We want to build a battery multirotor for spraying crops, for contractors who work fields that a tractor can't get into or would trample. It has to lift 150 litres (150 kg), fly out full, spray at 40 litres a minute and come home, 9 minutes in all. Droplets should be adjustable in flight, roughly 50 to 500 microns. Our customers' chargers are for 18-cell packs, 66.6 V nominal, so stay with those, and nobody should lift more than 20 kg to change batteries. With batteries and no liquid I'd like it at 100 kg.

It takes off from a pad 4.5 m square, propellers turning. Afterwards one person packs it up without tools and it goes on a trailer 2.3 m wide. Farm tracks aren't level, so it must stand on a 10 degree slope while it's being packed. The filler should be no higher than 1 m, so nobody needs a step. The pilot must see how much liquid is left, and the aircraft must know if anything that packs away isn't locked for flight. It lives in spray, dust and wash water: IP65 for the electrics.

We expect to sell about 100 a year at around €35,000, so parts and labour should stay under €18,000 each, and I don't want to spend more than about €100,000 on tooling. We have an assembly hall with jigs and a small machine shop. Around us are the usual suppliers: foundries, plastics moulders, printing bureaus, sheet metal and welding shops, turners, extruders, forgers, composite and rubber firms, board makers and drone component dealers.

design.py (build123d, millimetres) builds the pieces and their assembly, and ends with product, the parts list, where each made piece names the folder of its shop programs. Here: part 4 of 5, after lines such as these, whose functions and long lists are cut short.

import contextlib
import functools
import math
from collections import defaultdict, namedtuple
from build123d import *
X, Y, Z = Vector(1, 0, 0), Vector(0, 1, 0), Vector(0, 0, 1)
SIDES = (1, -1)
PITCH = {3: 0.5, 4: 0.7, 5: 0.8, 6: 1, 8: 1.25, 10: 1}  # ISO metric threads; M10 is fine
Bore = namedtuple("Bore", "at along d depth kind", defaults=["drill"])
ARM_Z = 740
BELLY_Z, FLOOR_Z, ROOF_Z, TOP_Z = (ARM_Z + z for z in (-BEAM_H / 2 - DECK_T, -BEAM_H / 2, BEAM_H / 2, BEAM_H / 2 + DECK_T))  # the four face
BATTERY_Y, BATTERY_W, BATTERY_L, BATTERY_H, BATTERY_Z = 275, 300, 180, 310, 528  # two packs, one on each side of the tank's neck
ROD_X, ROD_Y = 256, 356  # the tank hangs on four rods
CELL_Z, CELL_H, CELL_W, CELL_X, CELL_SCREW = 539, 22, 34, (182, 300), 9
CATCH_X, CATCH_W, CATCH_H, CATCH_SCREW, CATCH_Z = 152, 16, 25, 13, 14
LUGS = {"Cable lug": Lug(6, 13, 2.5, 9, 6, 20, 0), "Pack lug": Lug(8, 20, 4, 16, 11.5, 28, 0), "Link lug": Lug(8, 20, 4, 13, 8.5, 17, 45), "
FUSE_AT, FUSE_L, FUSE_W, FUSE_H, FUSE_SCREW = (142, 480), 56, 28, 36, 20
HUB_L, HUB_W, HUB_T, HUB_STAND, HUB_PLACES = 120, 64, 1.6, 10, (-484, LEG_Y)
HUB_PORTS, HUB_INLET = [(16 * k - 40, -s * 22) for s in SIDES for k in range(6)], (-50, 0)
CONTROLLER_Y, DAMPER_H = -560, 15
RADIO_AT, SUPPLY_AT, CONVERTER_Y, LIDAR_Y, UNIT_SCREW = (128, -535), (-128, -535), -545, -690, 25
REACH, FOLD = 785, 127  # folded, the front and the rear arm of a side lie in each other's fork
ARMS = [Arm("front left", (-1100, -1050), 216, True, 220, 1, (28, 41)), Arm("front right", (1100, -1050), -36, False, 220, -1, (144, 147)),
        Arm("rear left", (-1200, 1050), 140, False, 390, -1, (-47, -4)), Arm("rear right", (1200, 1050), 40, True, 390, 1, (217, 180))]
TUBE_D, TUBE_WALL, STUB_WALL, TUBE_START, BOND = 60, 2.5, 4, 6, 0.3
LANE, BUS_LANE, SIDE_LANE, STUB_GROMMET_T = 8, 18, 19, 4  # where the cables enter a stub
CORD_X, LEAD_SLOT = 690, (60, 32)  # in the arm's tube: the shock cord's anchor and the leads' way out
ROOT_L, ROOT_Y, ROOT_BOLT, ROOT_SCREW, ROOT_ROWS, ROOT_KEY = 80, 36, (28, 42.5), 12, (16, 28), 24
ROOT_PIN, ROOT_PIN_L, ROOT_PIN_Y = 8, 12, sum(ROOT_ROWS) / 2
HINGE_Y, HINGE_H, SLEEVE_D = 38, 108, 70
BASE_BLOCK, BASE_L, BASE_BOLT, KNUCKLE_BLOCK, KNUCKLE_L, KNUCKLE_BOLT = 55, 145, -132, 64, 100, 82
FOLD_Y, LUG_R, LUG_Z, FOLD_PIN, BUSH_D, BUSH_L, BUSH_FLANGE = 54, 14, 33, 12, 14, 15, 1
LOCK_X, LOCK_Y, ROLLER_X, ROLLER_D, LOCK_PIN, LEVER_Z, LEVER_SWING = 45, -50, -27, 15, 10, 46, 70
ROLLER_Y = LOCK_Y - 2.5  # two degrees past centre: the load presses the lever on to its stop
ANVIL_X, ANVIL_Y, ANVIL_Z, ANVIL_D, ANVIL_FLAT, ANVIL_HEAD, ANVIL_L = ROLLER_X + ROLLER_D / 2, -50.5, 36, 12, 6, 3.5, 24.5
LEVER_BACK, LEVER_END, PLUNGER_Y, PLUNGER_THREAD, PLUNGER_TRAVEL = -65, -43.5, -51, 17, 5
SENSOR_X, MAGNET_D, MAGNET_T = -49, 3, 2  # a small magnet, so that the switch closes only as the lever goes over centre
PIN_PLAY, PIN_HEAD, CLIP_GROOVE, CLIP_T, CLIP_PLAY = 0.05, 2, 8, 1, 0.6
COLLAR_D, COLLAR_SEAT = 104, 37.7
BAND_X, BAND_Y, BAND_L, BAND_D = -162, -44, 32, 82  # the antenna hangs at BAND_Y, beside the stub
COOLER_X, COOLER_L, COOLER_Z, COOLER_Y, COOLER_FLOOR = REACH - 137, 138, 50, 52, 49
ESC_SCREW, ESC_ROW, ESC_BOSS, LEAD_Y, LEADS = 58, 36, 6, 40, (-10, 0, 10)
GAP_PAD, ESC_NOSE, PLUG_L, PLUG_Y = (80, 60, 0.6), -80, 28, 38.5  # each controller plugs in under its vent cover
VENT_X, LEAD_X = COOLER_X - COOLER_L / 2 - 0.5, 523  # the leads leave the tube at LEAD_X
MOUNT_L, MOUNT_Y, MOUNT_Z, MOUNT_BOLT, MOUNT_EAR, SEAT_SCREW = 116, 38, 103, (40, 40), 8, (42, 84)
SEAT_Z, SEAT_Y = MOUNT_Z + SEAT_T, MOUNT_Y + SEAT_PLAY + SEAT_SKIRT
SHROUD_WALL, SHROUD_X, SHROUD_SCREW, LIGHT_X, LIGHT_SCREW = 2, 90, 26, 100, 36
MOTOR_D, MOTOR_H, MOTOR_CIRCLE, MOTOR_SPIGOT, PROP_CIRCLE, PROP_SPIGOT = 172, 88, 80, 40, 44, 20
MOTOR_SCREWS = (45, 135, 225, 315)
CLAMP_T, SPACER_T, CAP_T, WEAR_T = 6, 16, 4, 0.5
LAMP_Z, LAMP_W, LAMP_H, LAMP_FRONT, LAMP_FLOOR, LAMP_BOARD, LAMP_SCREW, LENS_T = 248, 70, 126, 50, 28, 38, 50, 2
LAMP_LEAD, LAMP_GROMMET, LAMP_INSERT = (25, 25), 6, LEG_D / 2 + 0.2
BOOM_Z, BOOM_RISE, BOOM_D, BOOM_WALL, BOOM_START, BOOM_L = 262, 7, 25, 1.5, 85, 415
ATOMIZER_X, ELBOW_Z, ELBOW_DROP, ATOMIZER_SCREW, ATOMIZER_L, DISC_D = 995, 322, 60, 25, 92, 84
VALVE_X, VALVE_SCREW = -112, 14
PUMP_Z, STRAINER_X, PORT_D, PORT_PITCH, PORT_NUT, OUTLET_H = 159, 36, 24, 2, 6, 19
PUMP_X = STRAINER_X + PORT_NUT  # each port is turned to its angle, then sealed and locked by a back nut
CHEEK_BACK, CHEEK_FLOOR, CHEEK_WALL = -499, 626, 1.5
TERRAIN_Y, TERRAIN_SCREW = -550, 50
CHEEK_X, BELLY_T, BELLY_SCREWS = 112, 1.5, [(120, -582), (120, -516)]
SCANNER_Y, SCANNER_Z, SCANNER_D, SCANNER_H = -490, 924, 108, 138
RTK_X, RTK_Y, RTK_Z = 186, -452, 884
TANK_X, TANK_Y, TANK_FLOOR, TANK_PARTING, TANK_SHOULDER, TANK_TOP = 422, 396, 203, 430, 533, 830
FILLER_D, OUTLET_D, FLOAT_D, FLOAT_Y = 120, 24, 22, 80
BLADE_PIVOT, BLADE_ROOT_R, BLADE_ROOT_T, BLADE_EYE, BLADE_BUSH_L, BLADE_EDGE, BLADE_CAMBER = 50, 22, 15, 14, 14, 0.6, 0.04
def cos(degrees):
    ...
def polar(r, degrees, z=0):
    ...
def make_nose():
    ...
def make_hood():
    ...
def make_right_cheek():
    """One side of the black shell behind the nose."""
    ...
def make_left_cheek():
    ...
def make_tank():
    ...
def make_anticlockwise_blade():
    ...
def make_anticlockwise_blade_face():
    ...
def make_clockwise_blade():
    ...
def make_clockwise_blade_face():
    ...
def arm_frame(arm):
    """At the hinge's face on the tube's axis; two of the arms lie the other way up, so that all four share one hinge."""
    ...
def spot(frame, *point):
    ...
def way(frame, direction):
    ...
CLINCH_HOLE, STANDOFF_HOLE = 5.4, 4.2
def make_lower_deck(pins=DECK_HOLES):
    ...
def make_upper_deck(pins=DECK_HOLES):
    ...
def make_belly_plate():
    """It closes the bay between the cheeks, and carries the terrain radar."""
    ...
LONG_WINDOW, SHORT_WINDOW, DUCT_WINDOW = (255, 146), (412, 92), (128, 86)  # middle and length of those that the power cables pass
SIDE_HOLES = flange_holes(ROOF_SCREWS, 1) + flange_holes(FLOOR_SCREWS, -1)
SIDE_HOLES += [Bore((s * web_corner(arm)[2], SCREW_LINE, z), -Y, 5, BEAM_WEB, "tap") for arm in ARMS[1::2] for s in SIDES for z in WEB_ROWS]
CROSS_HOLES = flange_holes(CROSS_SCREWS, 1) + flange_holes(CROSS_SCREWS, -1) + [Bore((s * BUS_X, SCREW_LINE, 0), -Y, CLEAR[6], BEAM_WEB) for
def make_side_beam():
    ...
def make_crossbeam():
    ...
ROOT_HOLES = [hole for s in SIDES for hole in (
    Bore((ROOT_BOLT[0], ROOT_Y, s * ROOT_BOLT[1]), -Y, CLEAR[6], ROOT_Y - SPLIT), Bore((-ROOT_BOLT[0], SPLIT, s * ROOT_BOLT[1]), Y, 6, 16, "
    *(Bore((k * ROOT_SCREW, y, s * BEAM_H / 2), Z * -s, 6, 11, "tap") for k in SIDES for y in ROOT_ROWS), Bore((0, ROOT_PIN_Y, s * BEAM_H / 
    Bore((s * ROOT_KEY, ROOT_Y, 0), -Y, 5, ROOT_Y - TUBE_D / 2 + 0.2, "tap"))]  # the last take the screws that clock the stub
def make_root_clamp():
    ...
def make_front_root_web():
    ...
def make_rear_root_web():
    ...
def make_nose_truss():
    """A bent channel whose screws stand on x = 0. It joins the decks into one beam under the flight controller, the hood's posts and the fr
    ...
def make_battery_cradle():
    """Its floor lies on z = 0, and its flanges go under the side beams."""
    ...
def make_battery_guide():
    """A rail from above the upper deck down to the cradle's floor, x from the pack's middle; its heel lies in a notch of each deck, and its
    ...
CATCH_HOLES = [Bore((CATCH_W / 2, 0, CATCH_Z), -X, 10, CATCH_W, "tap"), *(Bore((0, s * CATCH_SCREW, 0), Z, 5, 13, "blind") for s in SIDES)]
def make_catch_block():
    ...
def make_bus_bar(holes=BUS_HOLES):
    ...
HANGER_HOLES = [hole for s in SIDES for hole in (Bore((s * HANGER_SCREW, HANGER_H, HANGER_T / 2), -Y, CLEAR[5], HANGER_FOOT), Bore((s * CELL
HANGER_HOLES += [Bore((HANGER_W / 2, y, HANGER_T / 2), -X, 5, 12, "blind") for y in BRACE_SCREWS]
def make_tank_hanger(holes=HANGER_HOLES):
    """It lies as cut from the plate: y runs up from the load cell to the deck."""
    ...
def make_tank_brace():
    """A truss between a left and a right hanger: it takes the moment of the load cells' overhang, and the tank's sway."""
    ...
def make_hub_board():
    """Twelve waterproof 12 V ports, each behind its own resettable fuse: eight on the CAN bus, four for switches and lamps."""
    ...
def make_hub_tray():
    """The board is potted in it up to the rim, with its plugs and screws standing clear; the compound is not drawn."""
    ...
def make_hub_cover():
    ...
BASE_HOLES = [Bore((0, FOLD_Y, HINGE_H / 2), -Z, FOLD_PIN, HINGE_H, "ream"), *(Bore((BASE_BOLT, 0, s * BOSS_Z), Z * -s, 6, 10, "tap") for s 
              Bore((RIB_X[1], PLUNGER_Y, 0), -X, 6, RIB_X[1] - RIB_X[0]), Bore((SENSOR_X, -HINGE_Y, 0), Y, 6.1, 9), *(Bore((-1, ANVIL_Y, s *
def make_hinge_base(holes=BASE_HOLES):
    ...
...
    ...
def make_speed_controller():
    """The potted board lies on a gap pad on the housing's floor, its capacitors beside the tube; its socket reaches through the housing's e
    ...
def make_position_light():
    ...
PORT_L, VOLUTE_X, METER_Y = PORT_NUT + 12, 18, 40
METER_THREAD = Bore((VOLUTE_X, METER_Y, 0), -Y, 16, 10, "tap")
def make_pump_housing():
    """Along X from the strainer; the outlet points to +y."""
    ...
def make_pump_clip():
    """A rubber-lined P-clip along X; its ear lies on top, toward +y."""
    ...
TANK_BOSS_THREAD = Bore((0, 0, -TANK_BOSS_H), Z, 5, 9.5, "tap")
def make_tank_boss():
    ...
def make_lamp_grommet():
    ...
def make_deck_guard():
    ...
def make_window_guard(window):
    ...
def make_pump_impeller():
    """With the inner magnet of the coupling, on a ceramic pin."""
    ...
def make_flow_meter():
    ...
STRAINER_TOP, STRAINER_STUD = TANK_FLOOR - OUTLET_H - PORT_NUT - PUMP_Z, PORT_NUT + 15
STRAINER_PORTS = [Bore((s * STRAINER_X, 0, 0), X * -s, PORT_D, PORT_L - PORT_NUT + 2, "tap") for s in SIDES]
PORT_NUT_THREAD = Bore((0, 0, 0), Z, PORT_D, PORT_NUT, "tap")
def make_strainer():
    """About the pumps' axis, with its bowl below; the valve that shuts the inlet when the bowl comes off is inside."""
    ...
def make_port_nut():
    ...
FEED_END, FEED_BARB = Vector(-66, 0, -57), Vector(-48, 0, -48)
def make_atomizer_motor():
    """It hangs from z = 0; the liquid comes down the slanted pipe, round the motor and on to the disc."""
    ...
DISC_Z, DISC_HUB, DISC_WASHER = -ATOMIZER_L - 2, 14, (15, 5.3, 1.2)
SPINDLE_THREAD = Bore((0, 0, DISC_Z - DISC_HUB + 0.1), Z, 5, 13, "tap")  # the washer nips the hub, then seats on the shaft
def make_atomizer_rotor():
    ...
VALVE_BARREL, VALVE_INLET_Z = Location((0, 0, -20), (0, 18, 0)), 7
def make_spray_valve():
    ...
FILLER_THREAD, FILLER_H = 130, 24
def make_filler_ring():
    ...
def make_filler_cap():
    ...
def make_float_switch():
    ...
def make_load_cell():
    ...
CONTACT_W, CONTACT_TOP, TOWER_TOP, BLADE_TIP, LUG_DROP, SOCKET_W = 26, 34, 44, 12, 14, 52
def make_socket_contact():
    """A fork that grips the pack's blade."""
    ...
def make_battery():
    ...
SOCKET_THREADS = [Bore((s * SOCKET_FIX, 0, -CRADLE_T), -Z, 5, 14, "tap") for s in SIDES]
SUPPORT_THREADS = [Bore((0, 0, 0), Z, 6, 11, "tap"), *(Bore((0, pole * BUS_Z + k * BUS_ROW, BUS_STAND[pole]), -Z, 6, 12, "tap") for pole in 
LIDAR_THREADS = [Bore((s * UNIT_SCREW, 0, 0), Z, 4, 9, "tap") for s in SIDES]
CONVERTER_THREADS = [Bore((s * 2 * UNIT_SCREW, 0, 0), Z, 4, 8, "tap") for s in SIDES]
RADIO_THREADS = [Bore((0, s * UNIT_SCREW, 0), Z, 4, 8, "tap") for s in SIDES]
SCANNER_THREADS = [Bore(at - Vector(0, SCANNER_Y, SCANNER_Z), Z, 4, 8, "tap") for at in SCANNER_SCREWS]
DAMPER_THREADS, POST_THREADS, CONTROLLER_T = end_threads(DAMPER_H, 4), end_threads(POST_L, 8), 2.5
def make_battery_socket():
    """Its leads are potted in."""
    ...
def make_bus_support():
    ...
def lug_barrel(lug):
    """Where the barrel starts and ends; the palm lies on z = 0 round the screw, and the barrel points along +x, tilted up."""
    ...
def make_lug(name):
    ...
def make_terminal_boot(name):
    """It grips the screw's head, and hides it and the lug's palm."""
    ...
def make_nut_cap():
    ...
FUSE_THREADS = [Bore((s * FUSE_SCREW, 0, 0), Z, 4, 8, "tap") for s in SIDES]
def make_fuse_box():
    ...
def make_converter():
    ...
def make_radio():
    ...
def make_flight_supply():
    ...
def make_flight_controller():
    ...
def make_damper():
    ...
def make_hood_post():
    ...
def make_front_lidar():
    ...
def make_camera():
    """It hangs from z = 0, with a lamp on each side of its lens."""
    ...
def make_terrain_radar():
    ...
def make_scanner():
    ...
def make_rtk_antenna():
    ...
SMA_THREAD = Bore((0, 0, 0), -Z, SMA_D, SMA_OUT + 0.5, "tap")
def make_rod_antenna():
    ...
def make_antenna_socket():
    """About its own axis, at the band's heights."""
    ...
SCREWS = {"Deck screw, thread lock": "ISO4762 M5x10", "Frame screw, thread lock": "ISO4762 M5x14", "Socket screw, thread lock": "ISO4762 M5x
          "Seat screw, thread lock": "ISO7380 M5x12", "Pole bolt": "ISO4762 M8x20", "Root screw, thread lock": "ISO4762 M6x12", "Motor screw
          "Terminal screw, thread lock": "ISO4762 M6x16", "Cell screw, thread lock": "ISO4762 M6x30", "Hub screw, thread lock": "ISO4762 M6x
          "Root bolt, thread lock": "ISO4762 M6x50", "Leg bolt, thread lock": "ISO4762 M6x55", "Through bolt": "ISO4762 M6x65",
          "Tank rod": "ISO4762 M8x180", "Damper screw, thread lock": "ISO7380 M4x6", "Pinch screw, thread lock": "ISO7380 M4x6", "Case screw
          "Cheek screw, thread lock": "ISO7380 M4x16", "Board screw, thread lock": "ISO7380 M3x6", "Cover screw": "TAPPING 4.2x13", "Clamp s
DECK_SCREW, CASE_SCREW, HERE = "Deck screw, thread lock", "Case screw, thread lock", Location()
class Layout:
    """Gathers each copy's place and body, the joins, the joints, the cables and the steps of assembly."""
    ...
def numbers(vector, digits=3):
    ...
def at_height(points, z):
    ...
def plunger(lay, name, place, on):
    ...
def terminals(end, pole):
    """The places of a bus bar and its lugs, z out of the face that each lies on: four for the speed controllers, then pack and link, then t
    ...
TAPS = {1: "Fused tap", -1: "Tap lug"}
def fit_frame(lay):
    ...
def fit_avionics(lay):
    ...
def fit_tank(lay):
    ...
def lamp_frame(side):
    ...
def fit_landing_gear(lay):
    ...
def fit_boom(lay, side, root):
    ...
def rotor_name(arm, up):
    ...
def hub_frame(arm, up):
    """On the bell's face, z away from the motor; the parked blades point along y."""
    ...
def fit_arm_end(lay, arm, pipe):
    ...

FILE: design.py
def fit_pin(lay, piece, frame, x, y):
    top = spot(frame, x, y, 0) + Z * HINGE_H / 2
    out = way(frame, Y * math.copysign(1, y))
    lay.put(piece, Pos(top), Z, HINGE_H + 8)
    lay.put("E-clip", Plane(top - Z * (HINGE_H + CLIP_PLAY + 0.02 + CLIP_T), x_dir=-out, z_dir=Z).location, out, 16)


def fit_arm(lay, arm, base):
    frame = arm_frame(arm)
    fold, lock, catch = (f"{arm.name} {word}" for word in ("fold", "lock", "catch"))
    with lay.on(fold), lay.group(f"{arm.name} arm", way(frame, X), 40):
        pipe = lay.put("Arm tube", frame * Pos(TUBE_START, 0, 0))
        collar = frame * Rot(180 * arm.flipped, 0, 0)
        lay.put("Strap collar", collar, way(frame, -X), 135)
        knuckle = lay.put("Hinge knuckle", frame, way(frame, -X), KNUCKLE_L)
        lay.join("glue", knuckle, pipe)
        for s in SIDES:
            lay.screws(DECK_SCREW, frame, [(KNUCKLE_BOLT, s * COLLAR_SEAT, 0)], Y * s)
            lay.join("press", knuckle, *lay.several("Hinge bush", frame, [(0, FOLD_Y, s * LUG_Z)], Z * s, BUSH_L))
        fit_arm_end(lay, arm, pipe)
    fit_pin(lay, "Fold pin", frame, 0, FOLD_Y)
    with lay.on(lock), lay.group(lock, way(frame, -Y), 40):
        lever = lay.put("Lock lever", frame)
        lay.join("glue", lever, *lay.several("Lock magnet", frame, [(SENSOR_X, -HINGE_Y - MAGNET_T - 0.2, 0)], Y, 6))
        lay.put("Lock roller", frame * Pos(ROLLER_X, ROLLER_Y, -ROLLER_L / 2), way(frame, Y), 25)
        fit_pin(lay, "Lock pin", frame, ROLLER_X, ROLLER_Y)
    with lay.on(fold):
        fit_pin(lay, "Lock pin", frame, LOCK_X, LOCK_Y)
    along = {rotor_name(arm, up): ((arm.heading - arm.parked[up < 0]) % 360 - 180) * up * arm.hand for up in SIDES}  # the blades are turned along the arm before it is folded
    lay.joint(fold, "hinge", "frame", spot(frame, 0, FOLD_Y, 0), way(frame, Z), [(0, knuckle, base), (FOLD, knuckle, base)], range=[0, FOLD], after={lock: LEVER_SWING, **along})
    lay.joint(lock, "hinge", fold, spot(frame, LOCK_X, LOCK_Y, 0), way(frame, Z), [(0, lever, base), (LEVER_SWING, lever, knuckle)], range=[0, LEVER_SWING], after={catch: PLUNGER_TRAVEL})
    plunger(lay, catch, frame * Location((LEVER_BOSS, PLUNGER_Y, 0), (0, -90, 0)), lock)
    for word, name in (("folds", fold), ("locks", lock), ("catches", catch)):
        lay.show[word].append(name)


def fit_propeller(lay, arm, up):
    hub, rotor, out, seat = hub_frame(arm, up), rotor_name(arm, up), Z * up, CLAMP_T + WEAR_T
    with lay.on(rotor):
        with lay.group(rotor + " propeller", out, 20):
            lay.put("Clamp plate", hub)
            spacer = lay.put("Clamp spacer", hub * Pos(0, 0, CLAMP_T), out, 20)
            lay.several("Wear washer", hub, at_height(PIVOTS, CLAMP_T), Z, 20)
            blades = []
            for k, pivot in enumerate(PIVOTS):
                name, place = f"{rotor} blade {k + 1}", Location(spot(hub, *pivot, seat + BLADE_ROOT_T / 2), (0, 0, arm.parked[up < 0]))
                with lay.on(name), lay.group(name, way(hub, X * pivot[0]).normalized(), 60):
                    piece = "Anticlockwise blade" if arm.hand * up > 0 else "Clockwise blade"
                    shells = [lay.put(piece + " face", place), lay.put(piece, place, Z, 10)]
                    lay.join("glue", *shells)  # toughened epoxy on plasma-treated lands
                    lay.join("press", lay.put("Blade bush", place * Pos(0, 0, -BLADE_BUSH_L / 2), Z, 16), *shells)
                    blades.append(shells[up > 0])
            washers = lay.several("Wear washer", hub, at_height(PIVOTS, seat + BLADE_ROOT_T), Z, 10)
            lay.put("Clamp cap", hub * Pos(0, 0, CLAMP_T + SPACER_T), out, 20)
            lay.several("Blade bolt", hub, at_height(PIVOTS, SHOULDER_L), -Z, 40)
            lay.several("Disc spring", hub, at_height(PIVOTS, CLAMP_H), Z, 15)
            lay.several("Blade nut", hub, at_height(PIVOTS, CLAMP_H + SPRING_T), Z, 15)
        lay.screws("Hub screw, thread lock", hub, [polar(PROP_CIRCLE / 2, a, CLAMP_H) for a in MOTOR_SCREWS], Z)
    for k, (pivot, blade, washer) in enumerate(zip(PIVOTS, blades, washers)):
        name = f"{rotor} blade {k + 1}"
        lay.joint(name, "hinge", rotor, spot(hub, *pivot, seat + BLADE_ROOT_T / 2), out * (2 * k - 1), [(0, blade, spacer), (180, blade, spacer)], range=[0, 180], holds_by=[washer, blade])
        lay.show["blades"].append(name)


def fit_batteries(lay):
    for end, word in ((-1, "front"), (1, "rear")):
        name, catch = f"{word} battery", f"{word} battery catch"
        pack = lay.put("Battery", Pos(0, end * BATTERY_Y, BATTERY_Z), Z, 400, name)
        pin = plunger(lay, catch, Location((CATCH_X + CATCH_W, end * BATTERY_Y, TOP_Z + CATCH_Z), (0, 90, 0)), "frame")
        lay.joint(name, "slide", "frame", (0, end * BATTERY_Y, ARM_Z), Z, [(0, pack, f"Battery cradle-{1 + (end < 0)}")], range=[0, 300], comes_out=True, after={catch: PLUNGER_TRAVEL}, holds_by=[pin, pack])


# ---------------------------------------------------------------- harness
RED, BLACK, HOSE = "red rubber", "black rubber", "clear"
POLES = ((1, RED), (-1, BLACK))  # plus lies above minus
PLUG_Z, LOOM_Z, DUCT_X, SOCKET_Z, DROP_Y = ROOF_Z + HUB_STAND + HUB_T + 14, 843, 162, BATTERY_Z - LUG_DROP, 386
FLIGHT_Z = TOP_Z + DAMPER_H  # the flight controller's underside
# Across each hinge the cables lie in one corrugated conduit, which is fast in the stub and slides in the arm. Folding draws 120 of it out of a coil that holds 190,
# and a shock cord (25 N open, 40 N folded) pulls it back ahead of the closing faces
CONDUIT_D, CONDUIT_X, BUNDLE, COIL_X, COIL_R, COIL_PITCH, COIL_TURNS = 28, (-110, 190), 0.45, 225, 19, 80, 3


def lug_mouth(name, place, lead=16):
    """The end of a lug's barrel, and a point further along it."""
    start, end = lug_barrel(LUGS[name])
    return spot(place, end), spot(place, end + (end - start).normalized() * lead)


def plug(end, port):
    """Out of a hub's port and down through the upper deck. Ports 0 to 5 face the nose; the corner ports are switch inputs and outputs."""
    x, y = HUB_PORTS[port]
    y, row = y + HUB_PLACES[end > 0], port // 6
    if end > 0:
        top, down = LOOM_Z - 7 + 6 * row, DROP_Y - 4 * row
        return [(x, y, PLUG_Z), (x, y, top), (x, down, top), (x, down, ROOF_Z - 8)]
    top, lane = LOOM_Z + 30 - abs(x) * 0.8, (math.copysign(126 - abs(x), x), -484 + 14 * row)
    return [(x, y, PLUG_Z), (x, y, top), (*lane, top), (*lane, ROOF_Z - 8)]


def wire_arm(lay, arm):
    frame, fold, up = arm_frame(arm), f"{arm.name} fold", -1 if arm.flipped else 1
    side, end = (round(math.copysign(1, v)) for v in arm.motor)
    mouth, esc_in, esc_out = -arm.root - ROOT_L / 2, COOLER_X + ESC_NOSE - PLUG_L, COOLER_X + 52

    def stub(*point):
        return spot(frame, *point)

    def outer(*point):
        return fold, spot(frame, *point)

    def inward(y, z, level):
        """From the bus bars' bay through the side beam's window into the stub."""
        gate = stub(mouth - 22, y, z)
        duct = 180 + (gate.Y - stub(mouth - 22, 0, 0).Y) * 0.7
        bay = [(side * 150, end * 408 + (gate.Y - stub(mouth - 22, 0, 0).Y) * 0.6, level)] if end < 0 else [(side * duct, 588 - duct, level), (side * duct, gate.Y, gate.Z)]
        return [*bay, gate, stub(mouth + 30, y, z)]

    def across(y, z):
        """Through the hinge in the conduit, and on in the coil that gives the slack."""
        start = math.degrees(math.atan2(z, y)) if abs(z) == LANE else 90 * up * math.copysign(1, y)
        inner = tuple(polar(BUNDLE * (math.hypot(y, z) if abs(z) == LANE else BUS_LANE + 1), start))[:2]
        coil = [outer(COIL_X + COIL_PITCH * k / 4, *tuple(polar(COIL_R / cos(45), start + 90 * k))[:2]) for k in range(4 * COIL_TURNS + 1)]
        return [stub(CONDUIT_X[0] - 12, *inner), outer(CONDUIT_X[1] + 6, *inner), *coil]

    lay.cable(CONDUIT_D, "black plastic", stub(CONDUIT_X[0], 0, 0), stub(-12, 0, 0), outer(12, 0, 0), outer(CONDUIT_X[1], 0, 0))
    lay.cable(4, BLACK, outer(CONDUIT_X[1], 0, 0), outer(CORD_X, 0, 0), outer(CORD_X, 0, TUBE_D / 2 + 2))
    for k in SIDES:
        for pole, colour in POLES:
            y, z, level = k * LANE, pole * up * LANE, ARM_Z + pole * 14
            lay.cable(7, colour, *lug_mouth("Cable lug", terminals(end, pole)[1][side, k], 22), *inward(y, z, level), *across(y, z),
                      outer(LEAD_X - 38, y, z), outer(LEAD_X + 3, k * PLUG_Y, z), outer(esc_in, k * PLUG_Y, z))
        # three phase leads loop from each housing to one motor
        for z, angle, loop in zip(LEADS, (270, 250, 230), (((-40, 56, -32), (-2, 66, -30), (1, 72, 40)), ((-22, 76, -6), (-20, 74, 60)), ((-40, 60, 24), (-42, 58, 70)))):
            lead = polar(68, angle)
            points = [(esc_out - REACH, LEAD_Y, z), (-62, LEAD_Y, z), *loop, (lead.X, -lead.Y, SEAT_Z - 14), (lead.X, -lead.Y, SEAT_Z + STACK_Z[0] - 8)]
            lay.cable(6, BLACK, *(outer(REACH + x, -k * y, k * z) for x, y, z in points))
    last = [outer(LEAD_X - 34, 14, 0), outer(LEAD_X + 3, PLUG_Y, 0), outer(esc_in, PLUG_Y, 0)]
    can, switch = (plug(end, port) for port in ((1 if side < 0 else 4) + 6 * (end < 0), (0 if side < 0 else 5) + 6 * (end < 0)))
    for d, start, y, z, rest in ((5, can, LANE, BUS_LANE * up, [*across(LANE, BUS_LANE * up), *last]),
                                 (2.5, switch, -SIDE_LANE, 0, [stub(SENSOR_X, -SIDE_LANE, 0), stub(SENSOR_X, 10.2 - HINGE_Y, 0)])):
        level = ARM_Z + (4 if d > 3 else -4)
        x, at, _ = start[-1]
        lay.cable(d, BLACK, *start, (x, at, level + 10), *([(side * 128, -440, level)] if end < 0 else []), *inward(y, z, level)[end < 0:], *rest)
    x, level = side * (16 + 8 * end), ARM_Z + 22  # the throttle lines, straight from the flight controller
    entry = inward(-LANE, BUS_LANE * up, level)[-2:]
    duct = [(side * 158, -395, level), (side * 158, 190, level), (side * 185, entry[0].Y - 12, level)] if end > 0 else [(side * 150, -408, level)]
    lay.cable(4, BLACK, (x, CONTROLLER_Y - 8, FLIGHT_Z), (x, CONTROLLER_Y - 8, 770), (side * (116 - 4 * end), -500, 770), (side * (116 - 4 * end), -440, level), *duct, *entry, *across(-LANE, BUS_LANE * up), *last)
    lay.cable(3, BLACK, *(outer(x, k * PLUG_Y, -4) for k, x in ((1, esc_in), (1, LEAD_X + 4), (-1, LEAD_X + 4), (-1, esc_in))))  # on to the second controller
    lay.cable(2.5, BLACK, outer(esc_in, -PLUG_Y, 0), outer(LEAD_X + 7, -PLUG_Y, 0), outer(LEAD_X + 7, -14, 0), outer(REACH + MOUNT_L / 2, -14, 0), outer(REACH + 70, -8, 0), outer(REACH + LIGHT_X - 16, -8, 0))
    if end < 0:
        start = (RADIO_AT[0] - 8 + side * 5, RADIO_AT[1] + 32, TOP_Z + 12)
        lay.cable(2.5, BLACK, start, (start[0], -476, start[2]), (start[0], -476, 770), *([(100, -490, 770), (-120, -490, 770)] if side < 0 else []), (side * 135, -440, ARM_Z - 14),
                  *inward(0, -SIDE_LANE * up, ARM_Z)[1:], stub(BAND_X - 30, -17, -14 * up), stub(BAND_X, -14, -3 * up), stub(BAND_X, BAND_Y, -3 * up), stub(BAND_X, BAND_Y, (SMA_SEAT + 7.5) * up))


def wire_supply(lay):
    for pole, colour in POLES:
        link, taps = [], {}
        for end in SIDES:
            _, _, (pack, across), backs = terminals(end, pole)
            top, _ = lug_mouth("Pack lug", pack)
            lay.cable(15, BLACK, (top.X, end * (BATTERY_Y + SOCKET_W / 2), SOCKET_Z), (top.X, top.Y - end * 50, SOCKET_Z - 6), (top.X, top.Y, SOCKET_Z - 6), top)
            start, turn = lug_mouth("Link lug", across, 8)
            link += [start, turn, (pole * (DUCT_X + 1), turn.Y, ARM_Z + pole * 8)][::end]
            taps[end] = [lug_mouth(TAPS[pole], place)[0] for place in backs]
        lay.cable(10, colour, *link)
        outer, inner = taps[-1]
        lay.cable(4, colour, inner, (inner.X, -480, inner.Z), (inner.X, -490, FLOOR_Z + 12), (inner.X, CONVERTER_Y + 32, FLOOR_Z + 12))
        x, y = SUPPLY_AT[0] + 1 + 2.5 * pole, -477 - 3 * pole
        lay.cable(3, colour, outer, (outer.X, -510, outer.Z), (-100, -510, outer.Z), (x, y, outer.Z), (x, y, TOP_Z + 12), (x, SUPPLY_AT[1] + 32, TOP_Z + 12))
        for side, tap in zip((pole, -pole), taps[1]):
            y, z = FUSE_AT[1] + 8, FLOOR_Z + 19 + 5 * pole
            lay.cable(4, colour, tap, (tap.X, y, tap.Z), (side * 90, y, z), (side * (FUSE_AT[0] - FUSE_L / 2), y, z))
    inlets = [(HUB_INLET[0], y + HUB_INLET[1]) for y in HUB_PLACES]
    lay.cable(6, BLACK, (-60, CONVERTER_Y - 14, FLOOR_Z + 18), (-92, CONVERTER_Y - 14, FLOOR_Z + 18), (-92, -490, FLOOR_Z + 24), (-92, -490, LOOM_Z + 3), (*inlets[0], LOOM_Z + 3), (*inlets[0], PLUG_Z))
    trunk = plug(-1, 8)
    lay.cable(5, BLACK, *trunk, (*trunk[-1][:2], ARM_Z + 14), (-124, -420, ARM_Z + 14), (-DUCT_X, -380, ARM_Z + 12), (-DUCT_X, 380, ARM_Z + 12), (-32, 384, ARM_Z + 12),
              (-32, 386, LOOM_Z - 7), (inlets[1][0], 405, LOOM_Z - 5), (*inlets[1], LOOM_Z - 5), (*inlets[1], PLUG_Z))
    start = plug(1, 9)
    lay.cable(3, BLACK, *start, (*start[-1][:2], 700), (12, 388, 660), (12, 388, SOCKET_Z), (12, BATTERY_Y + SOCKET_W / 2, SOCKET_Z))  # the packs' data
    half = [(-50, BATTERY_Y + SOCKET_W / 2, SOCKET_Z), (-50, 388, SOCKET_Z), (-50, 388, 705), (-DUCT_X, 380, 720)]
    lay.cable(3, BLACK, *half, *((x, -y, z) for x, y, z in half[::-1]))


def wire_avionics(lay):
    def port(number):
        x, y = HUB_PORTS[number]
        return x, y + HUB_PLACES[0]

    box_z = TOP_Z + DAMPER_H + 14
    lay.cable(5, BLACK, (*port(2), PLUG_Z), (*port(2), 858), (port(2)[0], CONTROLLER_Y + 10, 858), (port(2)[0], CONTROLLER_Y + 10, box_z + 10))
    lay.cable(5, BLACK, (*port(9), PLUG_Z), (*port(9), 845), (0, SCANNER_Y, 880), (0, SCANNER_Y, SCANNER_Z - 14))
    lay.cable(4, BLACK, (RADIO_AT[0] - 8, RADIO_AT[1] - 32, TOP_Z + 12), (RADIO_AT[0] - 8, -588, TOP_Z + 12), (75, -588, box_z), (42, -584, box_z))
    lay.cable(3, BLACK, (SUPPLY_AT[0] + 8, SUPPLY_AT[1] - 32, TOP_Z + 10), (SUPPLY_AT[0] + 8, -588, TOP_Z + 10), (-75, -588, box_z), (-42, -584, box_z))
    x = RADIO_AT[0] + 3  # Ethernet, the lidar's points to the flight controller
    lay.cable(4, BLACK, (-12, LIDAR_Y + 30, 665), (-12, -622, 665), (-12, -622, 736), (x, -520, 736), (x, -477, 736), (x, -477, TOP_Z + 17), (x, RADIO_AT[1] + 32, TOP_Z + 17))
    lay.cable(4, BLACK, (0, LIDAR_Y + 22, 770), (0, CONTROLLER_Y + 10, 770), (0, CONTROLLER_Y + 10, FLIGHT_Z))
    for side in SIDES:
        lay.cable(3, BLACK, (side * RTK_X, RTK_Y, RTK_Z - 12), (side * RTK_X, RTK_Y, 842), (side * 130, -510, 836), (side * 110, -570, box_z + 4), (side * 42, -570, box_z + 4))
    for number, x, rest in ((1, -20, [(-20, LIDAR_Y + 22, 762)]), (3, 12, [(12, -622, 762), (12, -622, 665), (12, LIDAR_Y + 30, 665)]),
                            (4, 30, [(30, -612, 762), (30, -612, 662), (0, -585, 662), (0, TERRAIN_Y, 662), (0, TERRAIN_Y, CHEEK_FLOOR - BELLY_T + 12)])):
        start = plug(-1, number)
        lay.cable(4, BLACK, *start, (*start[-1][:2], 762), (x, -570, 762), *rest)
    for side, number in ((-1, 0), (1, 5)):
        start, lamp = plug(-1, number), lamp_frame(side)
        top = on_leg(600, side, -1).position + Y * 36
        lay.cable(4, BLACK, *start, (*start[-1][:2], 660), (side * 120, -400, 620), top, spot(lamp, 0, 36, 120), *(spot(lamp, LAMP_LEAD[0], y, LAMP_LEAD[1]) for y in (24, -LAMP_BOARD)))


def wire_spray(lay):
    def down(x, y=TANK_Y + 12):
        """Behind the tank."""
        return [(x, DROP_Y + 4, 670), (x, y, 600), (x, y, 362)]

    start = plug(1, 8)
    cell_z, inner = CELL_Z + CELL_H / 2, CELL_X[0]
    lay.cable(4, BLACK, *start, (*start[-1][:2], 700), (-52, 386, 650), (-60, 384, cell_z), (-160, 376, cell_z), (-168, ROD_Y + 8, cell_z), (-inner, ROD_Y + 8, cell_z))
    lay.cable(3, BLACK, *((s * x, y, cell_z + 6) for s in SIDES for x, y in ((inner, ROD_Y + 8), (168, ROD_Y + 8), (160, 372))[::s]))
    start = plug(1, 11)
    lay.cable(3, BLACK, *start, *down(start[-1][0]), (20, 150, 185), (0, FLOAT_Y + 30, 168), (0, FLOAT_Y, 168), (0, FLOAT_Y, TANK_FLOOR - 16))
    for side in SIDES:
        half = [(side * inner, ROD_Y - 8, cell_z), (side * 166, ROD_Y - 8, cell_z), (side * 166, ROD_Y - 14, 680)]
        lay.cable(4, BLACK, *half, *((x, -y, z) for x, y, z in half[::-1]))
        leg = on_leg(BOOM_Z, side, 1)
        boom, elbow, meter = leg * ALONG_BOOM, leg * ELBOW_AT, Vector(side * (PUMP_X + VOLUTE_X), METER_Y, PUMP_Z)

        def through_boom(y, z):
            return [spot(boom, 18, -side * 62 + y, z), spot(boom, 60, y, z), spot(boom, BOOM_START + 4, y, z), spot(boom, BOOM_START + BOOM_L + 6, y, z)]

        for load, x in (("pump", 62), ("atomizer", 82)):
            ports = {"pump": (2, 3), "atomizer": (7, 10)}[load]
            level = FLOOR_Z + (24 if load == "pump" else 14)
            starts = [[(side * (FUSE_AT[0] - FUSE_L / 2), FUSE_AT[1] - 6 + 4 * pole, level), *((side * (x + 5 * pole), FUSE_AT[1] - 6 + 4 * pole, z) for z in (level, 660))] for pole, _ in POLES]
            for k, start, colour in zip((1, -1, 0), [*starts, plug(1, ports[side > 0])], (RED, BLACK, BLACK)):
                lane = side * (x + 5 * k)
                if load == "pump":
                    rest = [(side * (150 + 5 * k), y, z) for y, z in ((170, 190), (70, PUMP_Z), (29, PUMP_Z))]
                else:
                    rest = [(side * 200, 400, 300 + 5 * k), *through_boom(4.5 * k, 7.8), spot(elbow, -135, 4.5 * k, 27), spot(elbow, 0, 4.5 * k, 27), spot(elbow, 0, 4.5 * k, 16 - ELBOW_DROP)]
                lay.cable(3.5, colour, *start, *down(lane)[abs(k):], *rest)
        lay.cable(3, BLACK, meter + Vector(side * 17, 24, 0), (side * 134, meter.Y + 24, PUMP_Z), (side * 134, 29, PUMP_Z))
        lay.cable(3, BLACK, *(spot(elbow, *p) for p in ((-10, 0, 16 - ELBOW_DROP), (-10, 0, 12), (VALVE_X + 8, 0, 12))))
        # Hoses 12 x 16 and 10 x 14 lose 1.3 bar with valve and feed at 20 l/min. Each goes over its barb under an ear clip; here they end at the barbs
        lay.cable(16, BLACK, meter + Y * 68, meter + Y * 150, (side * 220, 300, 215), *through_boom(0, -2.8)[:3], spot(boom, BOOM_START + BOOM_L + 2, 0, -2.8), *(spot(elbow, VALVE_X - x, 0, VALVE_INLET_Z) for x in (40, 28)))
        outlet = ELBOW_AT * Pos(VALVE_X, 0, 0) * VALVE_BARREL
        lay.cable(14, HOSE, spot(leg * outlet, 34, 0, 0), spot(elbow, FEED_BARB.X, 0, spot(ELBOW_AT.inverse() * outlet, 68, 0, 0).Z), spot(elbow, *(FEED_BARB - Z * ELBOW_DROP)))


def wire_up(lay):
    wire_supply(lay)
    for arm in ARMS:
        wire_arm(lay, arm)
    wire_avionics(lay)
    wire_spray(lay)


def lay_out():
    lay = Layout()
    bases = fit_frame(lay)
    fit_tank(lay)
    for side, root in fit_landing_gear(lay).items():
        fit_boom(lay, side, root)
    fit_avionics(lay)
    for arm, base in zip(ARMS, bases):
        fit_arm(lay, arm, base)
        for up in SIDES:
            fit_propeller(lay, arm, up)
    fit_batteries(lay)
    wire_up(lay)
    return lay


def threads(holes, pitch=None):
    return [{"male": False, "d": h.d, "pitch": pitch or PITCH[h.d], "from": numbers(h.at), "to": numbers(Vector(h.at) + Vector(h.along) * h.depth)} for h in holes if h.kind in ("tap", "blind")]


def stud(d, pitch, start, end):
    return [{"male": True, "d": d, "pitch": pitch, "from": numbers(start), "to": numbers(end)}]


def made(name, material, finish, tapped=()):
    return {name: {"folder": name.lower().replace(" ", "_"), "material": material, "finish": finish, **({"threads": tapped} if tapped else {})}}


def bought(name, what, material, finish, grams, tapped=()):
    return {name: {"bought": what, "material": material, "finish": finish, "grams": grams, **({"threads": tapped} if tapped else {})}}


if __name__ == "__main__":
    lay = lay_out()

    def copies(name, piece):
        return [place * piece for place in lay.places[name]]

    def fasteners(name):
        return copies(name, make_screw(SCREWS[name]))

    assembly = Compound(children=[
        *copies("Lower deck", make_lower_deck()),  # Lower deck
        *copies("Upper deck", make_upper_deck()),  # Upper deck
        *copies("Side beam", make_side_beam()),  # Side beam
        *copies("Crossbeam", make_crossbeam()),  # Crossbeam
        *copies("Root clamp", make_root_clamp()),  # Root clamp
        *copies("Front root web", make_front_root_web()),  # Front root web
        *copies("Rear root web", make_rear_root_web()),  # Rear root web
        *copies("Nose truss", make_nose_truss()),  # Nose truss
        *copies("Battery cradle", make_battery_cradle()),  # Battery cradle
        *copies("Battery guide", make_battery_guide()),  # Battery guide
        *copies("Catch block", make_catch_block()),  # Catch block
        *copies("Bus bar", make_bus_bar()),  # Bus bar
        *copies("Tank hanger", make_tank_hanger()),  # Tank hanger
        *copies("Tank brace", make_tank_brace()),  # Tank brace
        *copies("Hub board", make_hub_board()),  # Hub board
        *copies("Hub tray", make_hub_tray()),  # Hub tray
        *copies("Hub cover", make_hub_cover()),  # Hub cover
        *copies("Belly plate", make_belly_plate()),  # Belly plate
        *copies("Nose", make_nose()),  # Nose
        *copies("Hood", make_hood()),  # Hood
        *copies("Right cheek", make_right_cheek()),  # Right cheek
        *copies("Left cheek", make_left_cheek()),  # Left cheek
        *copies("Hinge base", make_hinge_base()),  # Hinge base
        *copies("Hinge knuckle", make_hinge_knuckle()),  # Hinge knuckle
        *copies("Lock lever", make_lock_lever()),  # Lock lever
        *copies("Fold pin", make_fold_pin()),  # Fold pin
        *copies("Lock pin", make_lock_pin()),  # Lock pin
        *copies("Lock roller", make_lock_roller()),  # Lock roller
        *copies("Lock anvil", make_lock_anvil()),  # Lock anvil
        *copies("Strap collar", make_strap_collar()),  # Strap collar
        *copies("Antenna band", make_antenna_band()),  # Antenna band
        *copies("Controller housing", make_controller_housing()),  # Controller housing
        *copies("Lead grommet", make_lead_grommet()),  # Lead grommet
        *copies("Stub grommet", make_stub_grommet()),  # Stub grommet
        *copies("Vent cover", make_vent_cover()),  # Vent cover
        *copies("Mount clamp", make_mount_clamp()),  # Mount clamp
        *copies("Motor seat", make_motor_seat()),  # Motor seat
        *copies("Shroud", make_shroud()),  # Shroud
        *copies("Fork liner", make_fork_liner()),  # Fork liner
        *copies("Clamp plate", make_clamp_plate()),  # Clamp plate
        *copies("Clamp spacer", make_clamp_spacer()),  # Clamp spacer
        *copies("Clamp cap", make_clamp_cap()),  # Clamp cap
        *copies("Anticlockwise blade", make_anticlockwise_blade()),  # Anticlockwise blade
        *copies("Anticlockwise blade face", make_anticlockwise_blade_face()),  # Anticlockwise blade face
        *copies("Clockwise blade", make_clockwise_blade()),  # Clockwise blade
        *copies("Clockwise blade face", make_clockwise_blade_face()),  # Clockwise blade face
        *copies("Skid", make_skid()),  # Skid
        *copies("Skid heel", make_skid_heel()),  # Skid heel
        *copies("Leg socket", make_leg_socket()),  # Leg socket
        *copies("Leg tee", make_leg_tee()),  # Leg tee
        *copies("Front cross tube", make_front_cross_tube()),  # Front cross tube
        *copies("Rear cross tube", make_rear_cross_tube()),  # Rear cross tube
        *copies("Lamp housing", make_lamp_housing()),  # Lamp housing
        *copies("Lamp board", make_lamp_board()),  # Lamp board
        *copies("Lamp lens", make_lamp_lens()),  # Lamp lens
        *copies("Tank", make_tank()),  # Tank
        *copies("Tank outlet", make_tank_outlet()),  # Tank outlet
        *copies("Rod sleeve", make_rod_sleeve()),  # Rod sleeve
        *copies("Rod washer", make_rod_washer()),  # Rod washer
        *copies("Boom root", make_boom_root()),  # Boom root
        *copies("Boom tube", make_boom_tube()),  # Boom tube
        *copies("Boom elbow", make_boom_elbow()),  # Boom elbow
        *copies("Atomizer disc", make_atomizer_disc()),  # Atomizer disc
        *copies("Arm tube", make_arm_tube()),  # Arm tube
        *copies("Front stub tube", make_stub_tube(ARMS[0])),  # Front stub tube
        *copies("Rear stub tube", make_stub_tube(ARMS[2])),  # Rear stub tube
        *copies("Motor base", make_motor_base()),  # Motor base
        *copies("Motor stator", make_motor_stator()),  # Motor stator
        *copies("Motor windings", make_motor_windings()),  # Motor windings
        *copies("Motor bearing", make_motor_bearing()),  # Motor bearing
        *copies("Motor bell", make_motor_bell()),  # Motor bell
        *copies("Speed controller", make_speed_controller()),  # Speed controller
        *copies("Controller plug", make_controller_plug()),  # Controller plug
        *copies("Gap pad", make_gap_pad()),  # Gap pad
        *copies("Position light", make_position_light()),  # Position light
        *copies("Lock sensor", revolved([(0, 0), (3, 0), (3, 10), (0, 10)])),  # Lock sensor
        *copies("Hinge bush", make_hinge_bush()),  # Hinge bush
        *copies("Plunger body", make_plunger_body()),  # Plunger body
        *copies("Plunger pin", make_plunger_pin()),  # Plunger pin
        *copies("Blade bolt", make_blade_bolt()),  # Blade bolt
        *copies("Disc spring", make_disc_spring()),  # Disc spring
        *copies("Blade bush", ring(BLADE_EYE, 10.04, BLADE_BUSH_L)),  # Blade bush
        *copies("Wear washer", ring(38, 10.2, WEAR_T)),  # Wear washer
        *copies("Pump housing", make_pump_housing()),  # Pump housing
        *copies("Pump impeller", make_pump_impeller()),  # Pump impeller
        *copies("Pump clip", make_pump_clip()),  # Pump clip
        *copies("Tank boss", make_tank_boss()),  # Tank boss
        *copies("Lamp grommet", make_lamp_grommet()),  # Lamp grommet
        *copies("Deck guard", make_deck_guard()),  # Deck guard
        *copies("Slot guard", make_slot_guard()),  # Slot guard
        *copies("Duct guard", make_window_guard(DUCT_WINDOW)),  # Duct guard
        *copies("Front window guard", make_window_guard(SHORT_WINDOW)),  # Front window guard
        *copies("Rear window guard", make_window_guard(LONG_WINDOW)),  # Rear window guard
        *copies("Cable lug", make_lug("Cable lug")),  # Cable lug
        *copies("Pack lug", make_lug("Pack lug")),  # Pack lug
        *copies("Link lug", make_lug("Link lug")),  # Link lug
        *copies("Tap lug", make_lug("Tap lug")),  # Tap lug
        *copies("Fused tap", make_lug("Fused tap")),  # Fused tap
        *copies("Terminal boot", make_terminal_boot("Cable lug")),  # Terminal boot
        *copies("Pole boot", make_terminal_boot("Pack lug")),  # Pole boot
        *copies("Nut cap", make_nut_cap()),  # Nut cap
        *copies("Fuse box", make_fuse_box()),  # Fuse box
        *copies("Flow meter", make_flow_meter()),  # Flow meter
        *copies("Strainer", make_strainer()),  # Strainer
        *copies("Port nut", make_port_nut()),  # Port nut
        *copies("Atomizer motor", make_atomizer_motor()),  # Atomizer motor
        *copies("Atomizer rotor", make_atomizer_rotor()),  # Atomizer rotor
        *copies("Disc washer", ring(*DISC_WASHER)),  # Disc washer
        *copies("Spray valve", make_spray_valve()),  # Spray valve
        *copies("Filler ring", make_filler_ring()),  # Filler ring
        *copies("Filler cap", make_filler_cap()),  # Filler cap
        *copies("Float switch", make_float_switch()),  # Float switch
        *copies("Load cell", make_load_cell()),  # Load cell
        *copies("Battery", make_battery()),  # Battery
        *copies("Battery socket", make_battery_socket()),  # Battery socket
        *copies("Socket contact", make_socket_contact()),  # Socket contact
        *copies("Bus support", make_bus_support()),  # Bus support
        *copies("Converter", make_converter()),  # Converter
        *copies("Flight supply", make_flight_supply()),  # Flight supply
        *copies("Radio", make_radio()),  # Radio
        *copies("Flight controller", make_flight_controller()),  # Flight controller
        *copies("Damper", make_damper()),  # Damper
        *copies("Hood post", make_hood_post()),  # Hood post
        *copies("Front lidar", make_front_lidar()),  # Front lidar
        *copies("Camera", make_camera()),  # Camera
        *copies("Terrain radar", make_terrain_radar()),  # Terrain radar
        *copies("Scanner", make_scanner()),  # Scanner

        *copies("RTK antenna", make_rtk_antenna()),  # RTK antenna
        *copies("Rod antenna", make_rod_antenna()),  # Rod antenna
        *copies("Lock nut", make_nut("Lock nut")),  # Lock nut
        *copies("Rod nut", make_nut("Rod nut")),  # Rod nut
        *copies("Blade nut", make_nut("Blade nut")),  # Blade nut
        *copies("Pole nut", make_nut("Pole nut")),  # Pole nut
        *copies("Root pin", revolved([(2.5, 0), (ROOT_PIN / 2, 0), (ROOT_PIN / 2, 1 - ROOT_PIN_L), (3.4, -ROOT_PIN_L), (2.5, -ROOT_PIN_L)])),  # Root pin
        *copies("Jam nut", make_nut("Jam nut")),  # Jam nut
        *copies("Antenna nut", make_nut("Antenna nut")),  # Antenna nut
        *copies("Lock magnet", revolved([(0, 0), (MAGNET_D / 2, 0), (MAGNET_D / 2, MAGNET_T), (0, MAGNET_T)])),  # Lock magnet
        *copies("Lamp insert", revolved([(3, 0), (3.5, 0), (3.5, -8), (3, -8)])),  # Lamp insert
        *copies("E-clip", make_e_clip()),  # E-clip
        *copies("Clinch nut", make_clinch_nut()),  # Clinch nut
        *copies("Board standoff", ring(STANDOFF_HOLE, 3, HUB_STAND)),  # Board standoff
        *copies("Antenna socket", make_antenna_socket()),  # Antenna socket
        *fasteners("Deck screw, thread lock"),  # Deck screw, thread lock
        *fasteners("Frame screw, thread lock"),  # Frame screw, thread lock
        *fasteners("Socket screw, thread lock"),  # Socket screw, thread lock
        *fasteners("Housing screw, thread lock"),  # Housing screw, thread lock
        *fasteners("Seat screw, thread lock"),  # Seat screw, thread lock
        *fasteners("Pole bolt"),  # Pole bolt
        *fasteners("Root screw, thread lock"),  # Root screw, thread lock
        *fasteners("Motor screw, thread lock"),  # Motor screw, thread lock
        *fasteners("Terminal screw, thread lock"),  # Terminal screw, thread lock
        *fasteners("Cell screw, thread lock"),  # Cell screw, thread lock
        *fasteners("Hub screw, thread lock"),  # Hub screw, thread lock
        *fasteners("Cross tube bolt, thread lock"),  # Cross tube bolt, thread lock
        *fasteners("Root bolt, thread lock"),  # Root bolt, thread lock
        *fasteners("Leg bolt, thread lock"),  # Leg bolt, thread lock
        *fasteners("Through bolt"),  # Through bolt
        *fasteners("Tank rod"),  # Tank rod
        *fasteners("Damper screw, thread lock"),  # Damper screw, thread lock
        *fasteners("Pinch screw, thread lock"),  # Pinch screw, thread lock
        *fasteners("Case screw, thread lock"),  # Case screw, thread lock
        *fasteners("Hood screw, nylon patch"),  # Hood screw, nylon patch
        *fasteners("Nose screw, thread lock"),  # Nose screw, thread lock
        *fasteners("Cheek screw, thread lock"),  # Cheek screw, thread lock
        *fasteners("Board screw, thread lock"),  # Board screw, thread lock
        *fasteners("Cover screw"),  # Cover screw
        *fasteners("Clamp screw"),  # Clamp screw
        *fasteners("Lamp screw"),  # Lamp screw
    ])

    WROUGHT, CAST, NYLON = "aluminium 6061-T6", "aluminium A356", "PA12"  # the castings of hinges and legs are heat-treated to T6
    DARK, PALE, GREEN, DARK_PLASTIC, CARBON = "#1d1d1f paint", "#c4c4c4 paint", "#0b8a22 plastic", "#1b1b1c plastic", "#262628 plastic"
    ANODISED, GREY_ANODISED = "#1d1d1f anodised", "#8e8e90 anodised"
    MOTOR = "brushless outrunner motor 15530, 45 KV, 18S, 5000 W at the shaft, 11500 W peak, sensorless"
    PUMP, ATOMIZER = "brushless motor with magnetic centrifugal pump, 20 l/min, 2 bar, 9000 rpm, 18S 300 W, with CAN driver", "brushless atomizer motor, liquid-cooled, 14000 rpm, 18S 650 W, with CAN driver"
    SOCKET = "blind-mate anti-spark battery socket, keyed, touch-proof, potted, 80 V 450 A, 900 A for 30 s"
    PLUNGER, LID = "index plunger M10x1, pin 5, travel 5, round nose, spring return, no rest position", "spin-weld tank lid 130 with vent and FKM seal"

    def move(word, value):
        return {name: value for name in lay.show[word]}

    product = {
        "name": "Agricultural spraying drone, coaxial octocopter, 150 l",
        "yearly": 100,
        "pieces": {
            **made("Lower deck", WROUGHT, ANODISED),
            **made("Upper deck", WROUGHT, ANODISED),
            **made("Side beam", WROUGHT, ANODISED, threads(SIDE_HOLES)),
            **made("Crossbeam", WROUGHT, ANODISED, threads(CROSS_HOLES)),
            **made("Root clamp", WROUGHT, ANODISED, threads(ROOT_HOLES)),
            **made("Front root web", "aluminium 5052-H32", ANODISED),
            **made("Rear root web", "aluminium 5052-H32", ANODISED),
            **made("Nose truss", "aluminium 5052-H32", ANODISED),
            **made("Battery cradle", "aluminium 5052-H32", ANODISED),
            **made("Battery guide", NYLON, DARK_PLASTIC),
            **made("Catch block", WROUGHT, ANODISED, threads(CATCH_HOLES)),
            **made("Bus bar", "copper", "#c8641e paint"),
            **made("Tank hanger", WROUGHT, ANODISED, threads(HANGER_HOLES)),
            **made("Tank brace", WROUGHT, ANODISED),
            **made("Hub board", "FR4", "green"),
            **made("Hub tray", NYLON, DARK_PLASTIC),
            **made("Hub cover", NYLON, DARK_PLASTIC),
            **made("Belly plate", WROUGHT, ANODISED),
            **made("Nose", "ASA", GREEN),
            **made("Hood", "ASA", GREEN),
            **made("Right cheek", NYLON, DARK_PLASTIC),
            **made("Left cheek", NYLON, DARK_PLASTIC),
            **made("Hinge base", CAST, DARK, threads(BASE_HOLES)),
            **made("Hinge knuckle", CAST, DARK, threads(KNUCKLE_HOLES)),
            **made("Lock lever", CAST, DARK, threads(LEVER_HOLES)),
            **made("Fold pin", "stainless steel 420", "stainless steel"),
            **made("Lock pin", "stainless steel 420", "stainless steel"),
            **made("Lock roller", "stainless steel 420", "stainless steel"),
            **made("Lock anvil", "stainless steel 420", "stainless steel", stud(8, 1.25, (0, 0, -ANVIL_HEAD - ANVIL_RELIEF), (0, 0, -ANVIL_L))),
            **made("Strap collar", "PA6-GF30", DARK_PLASTIC),
            **made("Antenna band", NYLON, "#2c2c2e plastic"),
            **made("Controller housing", CAST, PALE, threads(COOLER_HOLES)),
            **made("Lead grommet", "rubber EPDM", "black rubber"),
            **made("Stub grommet", "rubber EPDM", "black rubber"),
            **made("Vent cover", "ASA", "#cfcfcf plastic"),
            **made("Mount clamp", WROUGHT, GREY_ANODISED, threads(MOUNT_HOLES)),
            **made("Motor seat", WROUGHT, GREY_ANODISED),
            **made("Shroud", "PA6-GF30", DARK_PLASTIC),
            **made("Fork liner", "rubber EPDM", "black rubber"),
            **made("Clamp plate", WROUGHT, "aluminium"),
            **made("Clamp spacer", WROUGHT, ANODISED),
            **made("Clamp cap", WROUGHT, ANODISED),
            **made("Anticlockwise blade", "PA6-GF30", CARBON),
            **made("Anticlockwise blade face", "PA6-GF30", CARBON),
            **made("Clockwise blade", "PA6-GF30", CARBON),
            **made("Clockwise blade face", "PA6-GF30", CARBON),
            **made("Skid", WROUGHT, ANODISED),
            **made("Skid heel", NYLON, DARK_PLASTIC),
            **made("Leg socket", CAST, DARK, threads(SOCKET_HOLES)),
            **made("Leg tee", CAST, DARK, threads(TEE_HOLES + TEE_PINCH)),
            **made("Front cross tube", WROUGHT, ANODISED),
            **made("Rear cross tube", WROUGHT, ANODISED),
            **made("Lamp housing", NYLON, DARK_PLASTIC),
            **made("Lamp board", "FR4", "#3a3a3a"),
            **made("Lamp lens", "acrylic", "clear"),
            **made("Tank", "HDPE", "#c6c6c4 plastic"),
            **made("Tank outlet", "HDPE", "#c6c6c4 plastic", threads([OUTLET_THREAD], PORT_PITCH)),
            **made("Rod sleeve", WROUGHT, "aluminium"),
            **made("Rod washer", WROUGHT, ANODISED),
            **made("Boom root", NYLON, DARK_PLASTIC),
            **made("Boom tube", WROUGHT, ANODISED),
            **made("Boom elbow", NYLON, DARK_PLASTIC),
            **made("Atomizer disc", NYLON, DARK_PLASTIC),
            **bought("Arm tube", "roll-wrapped carbon fibre tube 60 x 55, 837 long, drilled and slotted", "carbon fibre", CARBON, 570),
            **bought("Front stub tube", "roll-wrapped carbon fibre tube 60 x 52, 254 long, drilled", "carbon fibre", CARBON, 275),
            **bought("Rear stub tube", "roll-wrapped carbon fibre tube 60 x 52, 424 long, drilled", "carbon fibre", CARBON, 460),
            **bought("Motor base", MOTOR, "aluminium", DARK, 260, threads(MOTOR_BASE_HOLES)),
            **bought("Motor stator", MOTOR, "electrical steel", "steel", 685),
            **bought("Motor windings", MOTOR, "copper", "copper", 468),
            **bought("Motor bearing", MOTOR, "stainless steel", "steel", 65),
            **bought("Motor bell", MOTOR, "aluminium", "#d0d0d0 paint", 737, threads(BELL_HOLES)),
            **bought("Speed controller", "potted FOC speed controller, 18S, 150 A, 300 A peak, opto-isolated PWM and CAN, with keyed socket", "potted board", "#16301c plastic", 240),
            **bought("Controller plug", "keyed anti-spark plug, two poles 110 A, 200 A peak, eight signal pins, sealed", "PA6-GF30", DARK_PLASTIC, 16),
            **bought("Gap pad", "self-adhesive thermal gap pad 80 x 60 x 1, 5 W/mK", "silicone rubber", "grey rubber", 12),
            **bought("Position light", "LED position light 12 V 3 W, sealed", "PC", "#3a3a3c plastic", 25),
            **bought("Lock sensor", "Hall switch 6 x 10, sealed, 12 V, operate point 50 mT", "stainless steel", "steel", 3),
            **bought("Hinge bush", "flanged plain bush 12 x 14 x 15, flange 20, plastic", "filled pa6 with solid lubricant", "dark grey plastic", 1.1),
            **bought("Plunger body", PLUNGER, "stainless steel", "steel", 10, stud(10, 1, (0, 0, -1), (0, 0, -PLUNGER_THREAD))),
            **bought("Plunger pin", PLUNGER, "steel pin, blackened, with a pa6 knob", "black", 10),
            **bought("Blade bolt", "shoulder screw 10 x 25, M8, ISO 7379, 12.9, zinc flake", "alloy steel 12.9", "zinc steel", 29, stud(8, 1.25, (0, 0, -2.8), (0, 0, -13))),
            **bought("Disc spring", "disc spring DIN 2093 A16, 16 x 8.2 x 0.9, free height 1.25, 1000 N at 1.0", "stainless spring steel 301", "stainless steel", 1),
            **bought("Root pin", "slotted spring pin ISO 8752 8 x 12", "stainless spring steel 301", "stainless steel", 2.7),
            **bought("Blade bush", "sintered bronze bush 10 x 14 x 14", "sintered bronze", "bronze", 7),
            **bought("Wear washer", "PTFE thrust washer 10.2 x 38 x 0.5", "PTFE", "white plastic", 1),
            **bought("Pump housing", PUMP, "PP", DARK_PLASTIC, 480, stud(PORT_D, PORT_PITCH, (0, 0, 0), (-PORT_L, 0, 0)) + threads([METER_THREAD], 1.5)),
            **bought("Pump impeller", PUMP, "PP", "white plastic", 70),
            **bought("Pump clip", "P-clip 59 mm, band 15 wide, rubber-lined stainless steel, M5", "stainless steel band, rubber liner", "black rubber", 35),
            **bought("Tank boss", "spin-weld boss 26 with blind M5 insert", "HDPE", "#c6c6c4 plastic", 7, threads([TANK_BOSS_THREAD])),
            **bought("Lamp grommet", "sealing grommet IP67 for a 6 mm hole, 2 mm panel, cable 4 mm", "rubber EPDM", "black rubber", 0.3),
            **bought("Deck guard", "edge guard, rubber channel for 2.5 mm, 457 long", "rubber EPDM", "black rubber", 10),
            **bought("Slot guard", "edge guard, rubber channel for 2.5 mm, 160 long", "rubber EPDM", "black rubber", 3.5),
            **bought("Duct guard", "edge guard, rubber channel for 3.5 mm, 268 long", "rubber EPDM", "black rubber", 6),
            **bought("Front window guard", "edge guard, rubber channel for 3.5 mm, 280 long", "rubber EPDM", "black rubber", 7),
            **bought("Rear window guard", "edge guard, rubber channel for 3.5 mm, 388 long", "rubber EPDM", "black rubber", 9),
            **bought("Cable lug", "tubular cable lug 16 mm2, M6, tinned, with heat-shrink sleeve", "copper", "#202022 plastic", 7),
            **bought("Pack lug", "tubular cable lug 70 mm2, M8, tinned, with heat-shrink sleeve", "copper", "#202022 plastic", 34),
            **bought("Link lug", "tubular cable lug 35 mm2, M8, angled 45 degrees, tinned, with heat-shrink sleeve", "copper", "#202022 plastic", 20),
            **bought("Tap lug", "ring terminal 1.5-2.5 mm2, M8, angled 90 degrees, insulated", "copper", "#202022 plastic", 2),
            **bought("Fused tap", "ring terminal 1.5-2.5 mm2, M8, angled 90 degrees, with sealed in-line fuse 20 A 80 V", "copper", "#7a1f1a plastic", 8),
            **bought("Terminal boot", "insulating terminal boot M6", "silicone rubber", "black rubber", 1.6),
            **bought("Pole boot", "insulating terminal boot M8", "silicone rubber", "black rubber", 4),
            **bought("Nut cap", "insulating cap for an M8 nut", "silicone rubber", "black rubber", 2),
            **bought("Fuse box", "sealed fuse box, fuses 10 A and 15 A 80 V, with negative rail", "PBT-GF30", DARK_PLASTIC, 45, threads(FUSE_THREADS)),
            **bought("Flow meter", "electromagnetic flow meter, 25 l/min, 12 V, M16x1.5, with FKM seal", "PP", DARK_PLASTIC, 90, stud(METER_THREAD.d, 1.5, (0, 0, 0), (0, 1 - METER_THREAD.depth, 0))),
            **bought("Strainer", "suction strainer, 50 mesh, with shut-off valve, three ports M24x2", "PP", DARK_PLASTIC, 140, threads(STRAINER_PORTS, PORT_PITCH) + stud(PORT_D, PORT_PITCH, (0, 0, STRAINER_TOP), (0, 0, STRAINER_TOP + STRAINER_STUD))),
            **bought("Port nut", "sealing back nut M24x2 with FKM O-ring", "PP", DARK_PLASTIC, 3, threads([PORT_NUT_THREAD], PORT_PITCH)),
            **bought("Atomizer motor", ATOMIZER, "aluminium", DARK, 250),
            **bought("Atomizer rotor", ATOMIZER, "stainless steel", "steel", 90, threads([SPINDLE_THREAD])),
            **bought("Disc washer", "large washer ISO 7093 M5", "stainless steel", "stainless steel", 1.4),
            **bought("Spray valve", "anti-drip solenoid valve, 12 V 5 W, barbs 12 and 10", "PP", DARK_PLASTIC, 70),
            **bought("Filler ring", LID, "HDPE", "#c6c6c4 plastic", 90, stud(FILLER_THREAD, 5, (0, 0, 4), (0, 0, FILLER_H))),
            **bought("Filler cap", LID, "PP", DARK_PLASTIC, 85, threads([Bore((0, 0, 6), Z, FILLER_THREAD, FILLER_H - 6, "tap")], 5)),
            **bought("Float switch", "float level switch with spin-weld flange, 12 V", "HDPE", "white plastic", 20),
            **bought("Load cell", "bending beam load cell, 100 kg, sealed, CAN", "aluminium", DARK, 190),
            **bought("Battery", "lithium-ion battery pack 18S, 66.6 V 30 Ah, with protection, thermistor, fuse and power switch", "cells in a sealed case", "#202022 plastic", 14000),
            **bought("Battery socket", SOCKET, "PBT-GF30", DARK_PLASTIC, 170, threads(SOCKET_THREADS)),
            **bought("Socket contact", SOCKET, "copper", "copper", 55),
            **bought("Bus support", "stepped bus bar support, two poles, M6 inserts", "PBT-GF30", "#7a1f1a plastic", 55, threads(SUPPORT_THREADS)),
            **bought("Converter", "sealed DC converter, 40-90 V to 12 V 10 A, fused", "aluminium", "aluminium", 240, threads(CONVERTER_THREADS)),
            **bought("Flight supply", "sealed DC converter, 40-90 V to 12 V 3 A, fused", "aluminium", "aluminium", 60, threads(RADIO_THREADS)),
            **bought("Radio", "radio link module 2.4 GHz, 12 V 5 W, Ethernet video input, two SMA antenna sockets", "aluminium", DARK, 80, threads(RADIO_THREADS)),
            **bought("Flight controller", "flight controller with IMU and dual RTK receiver, sealed, two ORed 12 V inputs, 8 W, eight PWM outputs, CAN, Ethernet", "aluminium", "aluminium", 260),
            **bought("Damper", "rubber buffer mount 15 x 15 M4, two tapped holes", "rubber CR", "black rubber", 7, threads(DAMPER_THREADS)),
            **bought("Hood post", "hexagon spacer M4 x 112, female-female", "aluminium", "aluminium", 16, threads(POST_THREADS)),
            **bought("Front lidar", "forward LiDAR, sealed, 12 V 8 W, Ethernet", "PBT-GF30", "#242428 plastic", 380, threads(LIDAR_THREADS)),
            **bought("Camera", "FPV camera with LED lights, sealed, 12 V 4 W, Ethernet", "PBT-GF30", "#140e0e plastic", 70),
            **bought("Terrain radar", "terrain-following radar, sealed, 12 V 3 W", "PBT-GF30", "#3c3c3e plastic", 170),
            **bought("Scanner", "360 degree obstacle radar, sealed, 12 V 12 W", "PC", "#262628 plastic", 560, threads(SCANNER_THREADS)),
            **bought("RTK antenna", "helical RTK antenna with M10x1 stud, SMA", "ASA", DARK_PLASTIC, 45, stud(10, 1, (0, 0, 0), (0, 0, -12))),
            **bought("Rod antenna", "rod antenna 2.4 GHz with SMA plug", "TPU", "#2c2c2e plastic", 30, threads([SMA_THREAD], SMA_PITCH)),
            **bought("Antenna socket", "SMA bulkhead jack on a coaxial lead, sealed", "stainless steel", "steel", 4, stud(SMA_D, SMA_PITCH, (0, 0, SMA_SEAT - 2), (0, 0, BAND_BOSS - SMA_OUT))),
            **{name: {"bought": standard, "finish": "stainless steel"} for name, standard in SCREWS.items()},
            **{name: {"bought": standard, "finish": "stainless steel"} for name, (standard, *_) in {**NUTS, "E-clip": ["DIN6799 8"]}.items()},
            **{name: {"bought": standard} for name, standard in (("Clinch nut", "CLINCH M4"), ("Board standoff", "STANDOFF M3x10"), ("Lamp insert", "INSERT M6x8"), ("Lock magnet", "MAGNET 3x2"))},
        },
        "bodies": dict(lay.bodies), "joins": lay.joins, "joints": lay.joints, "stops": lay.stops, "drives": lay.drives, "order": lay.order,
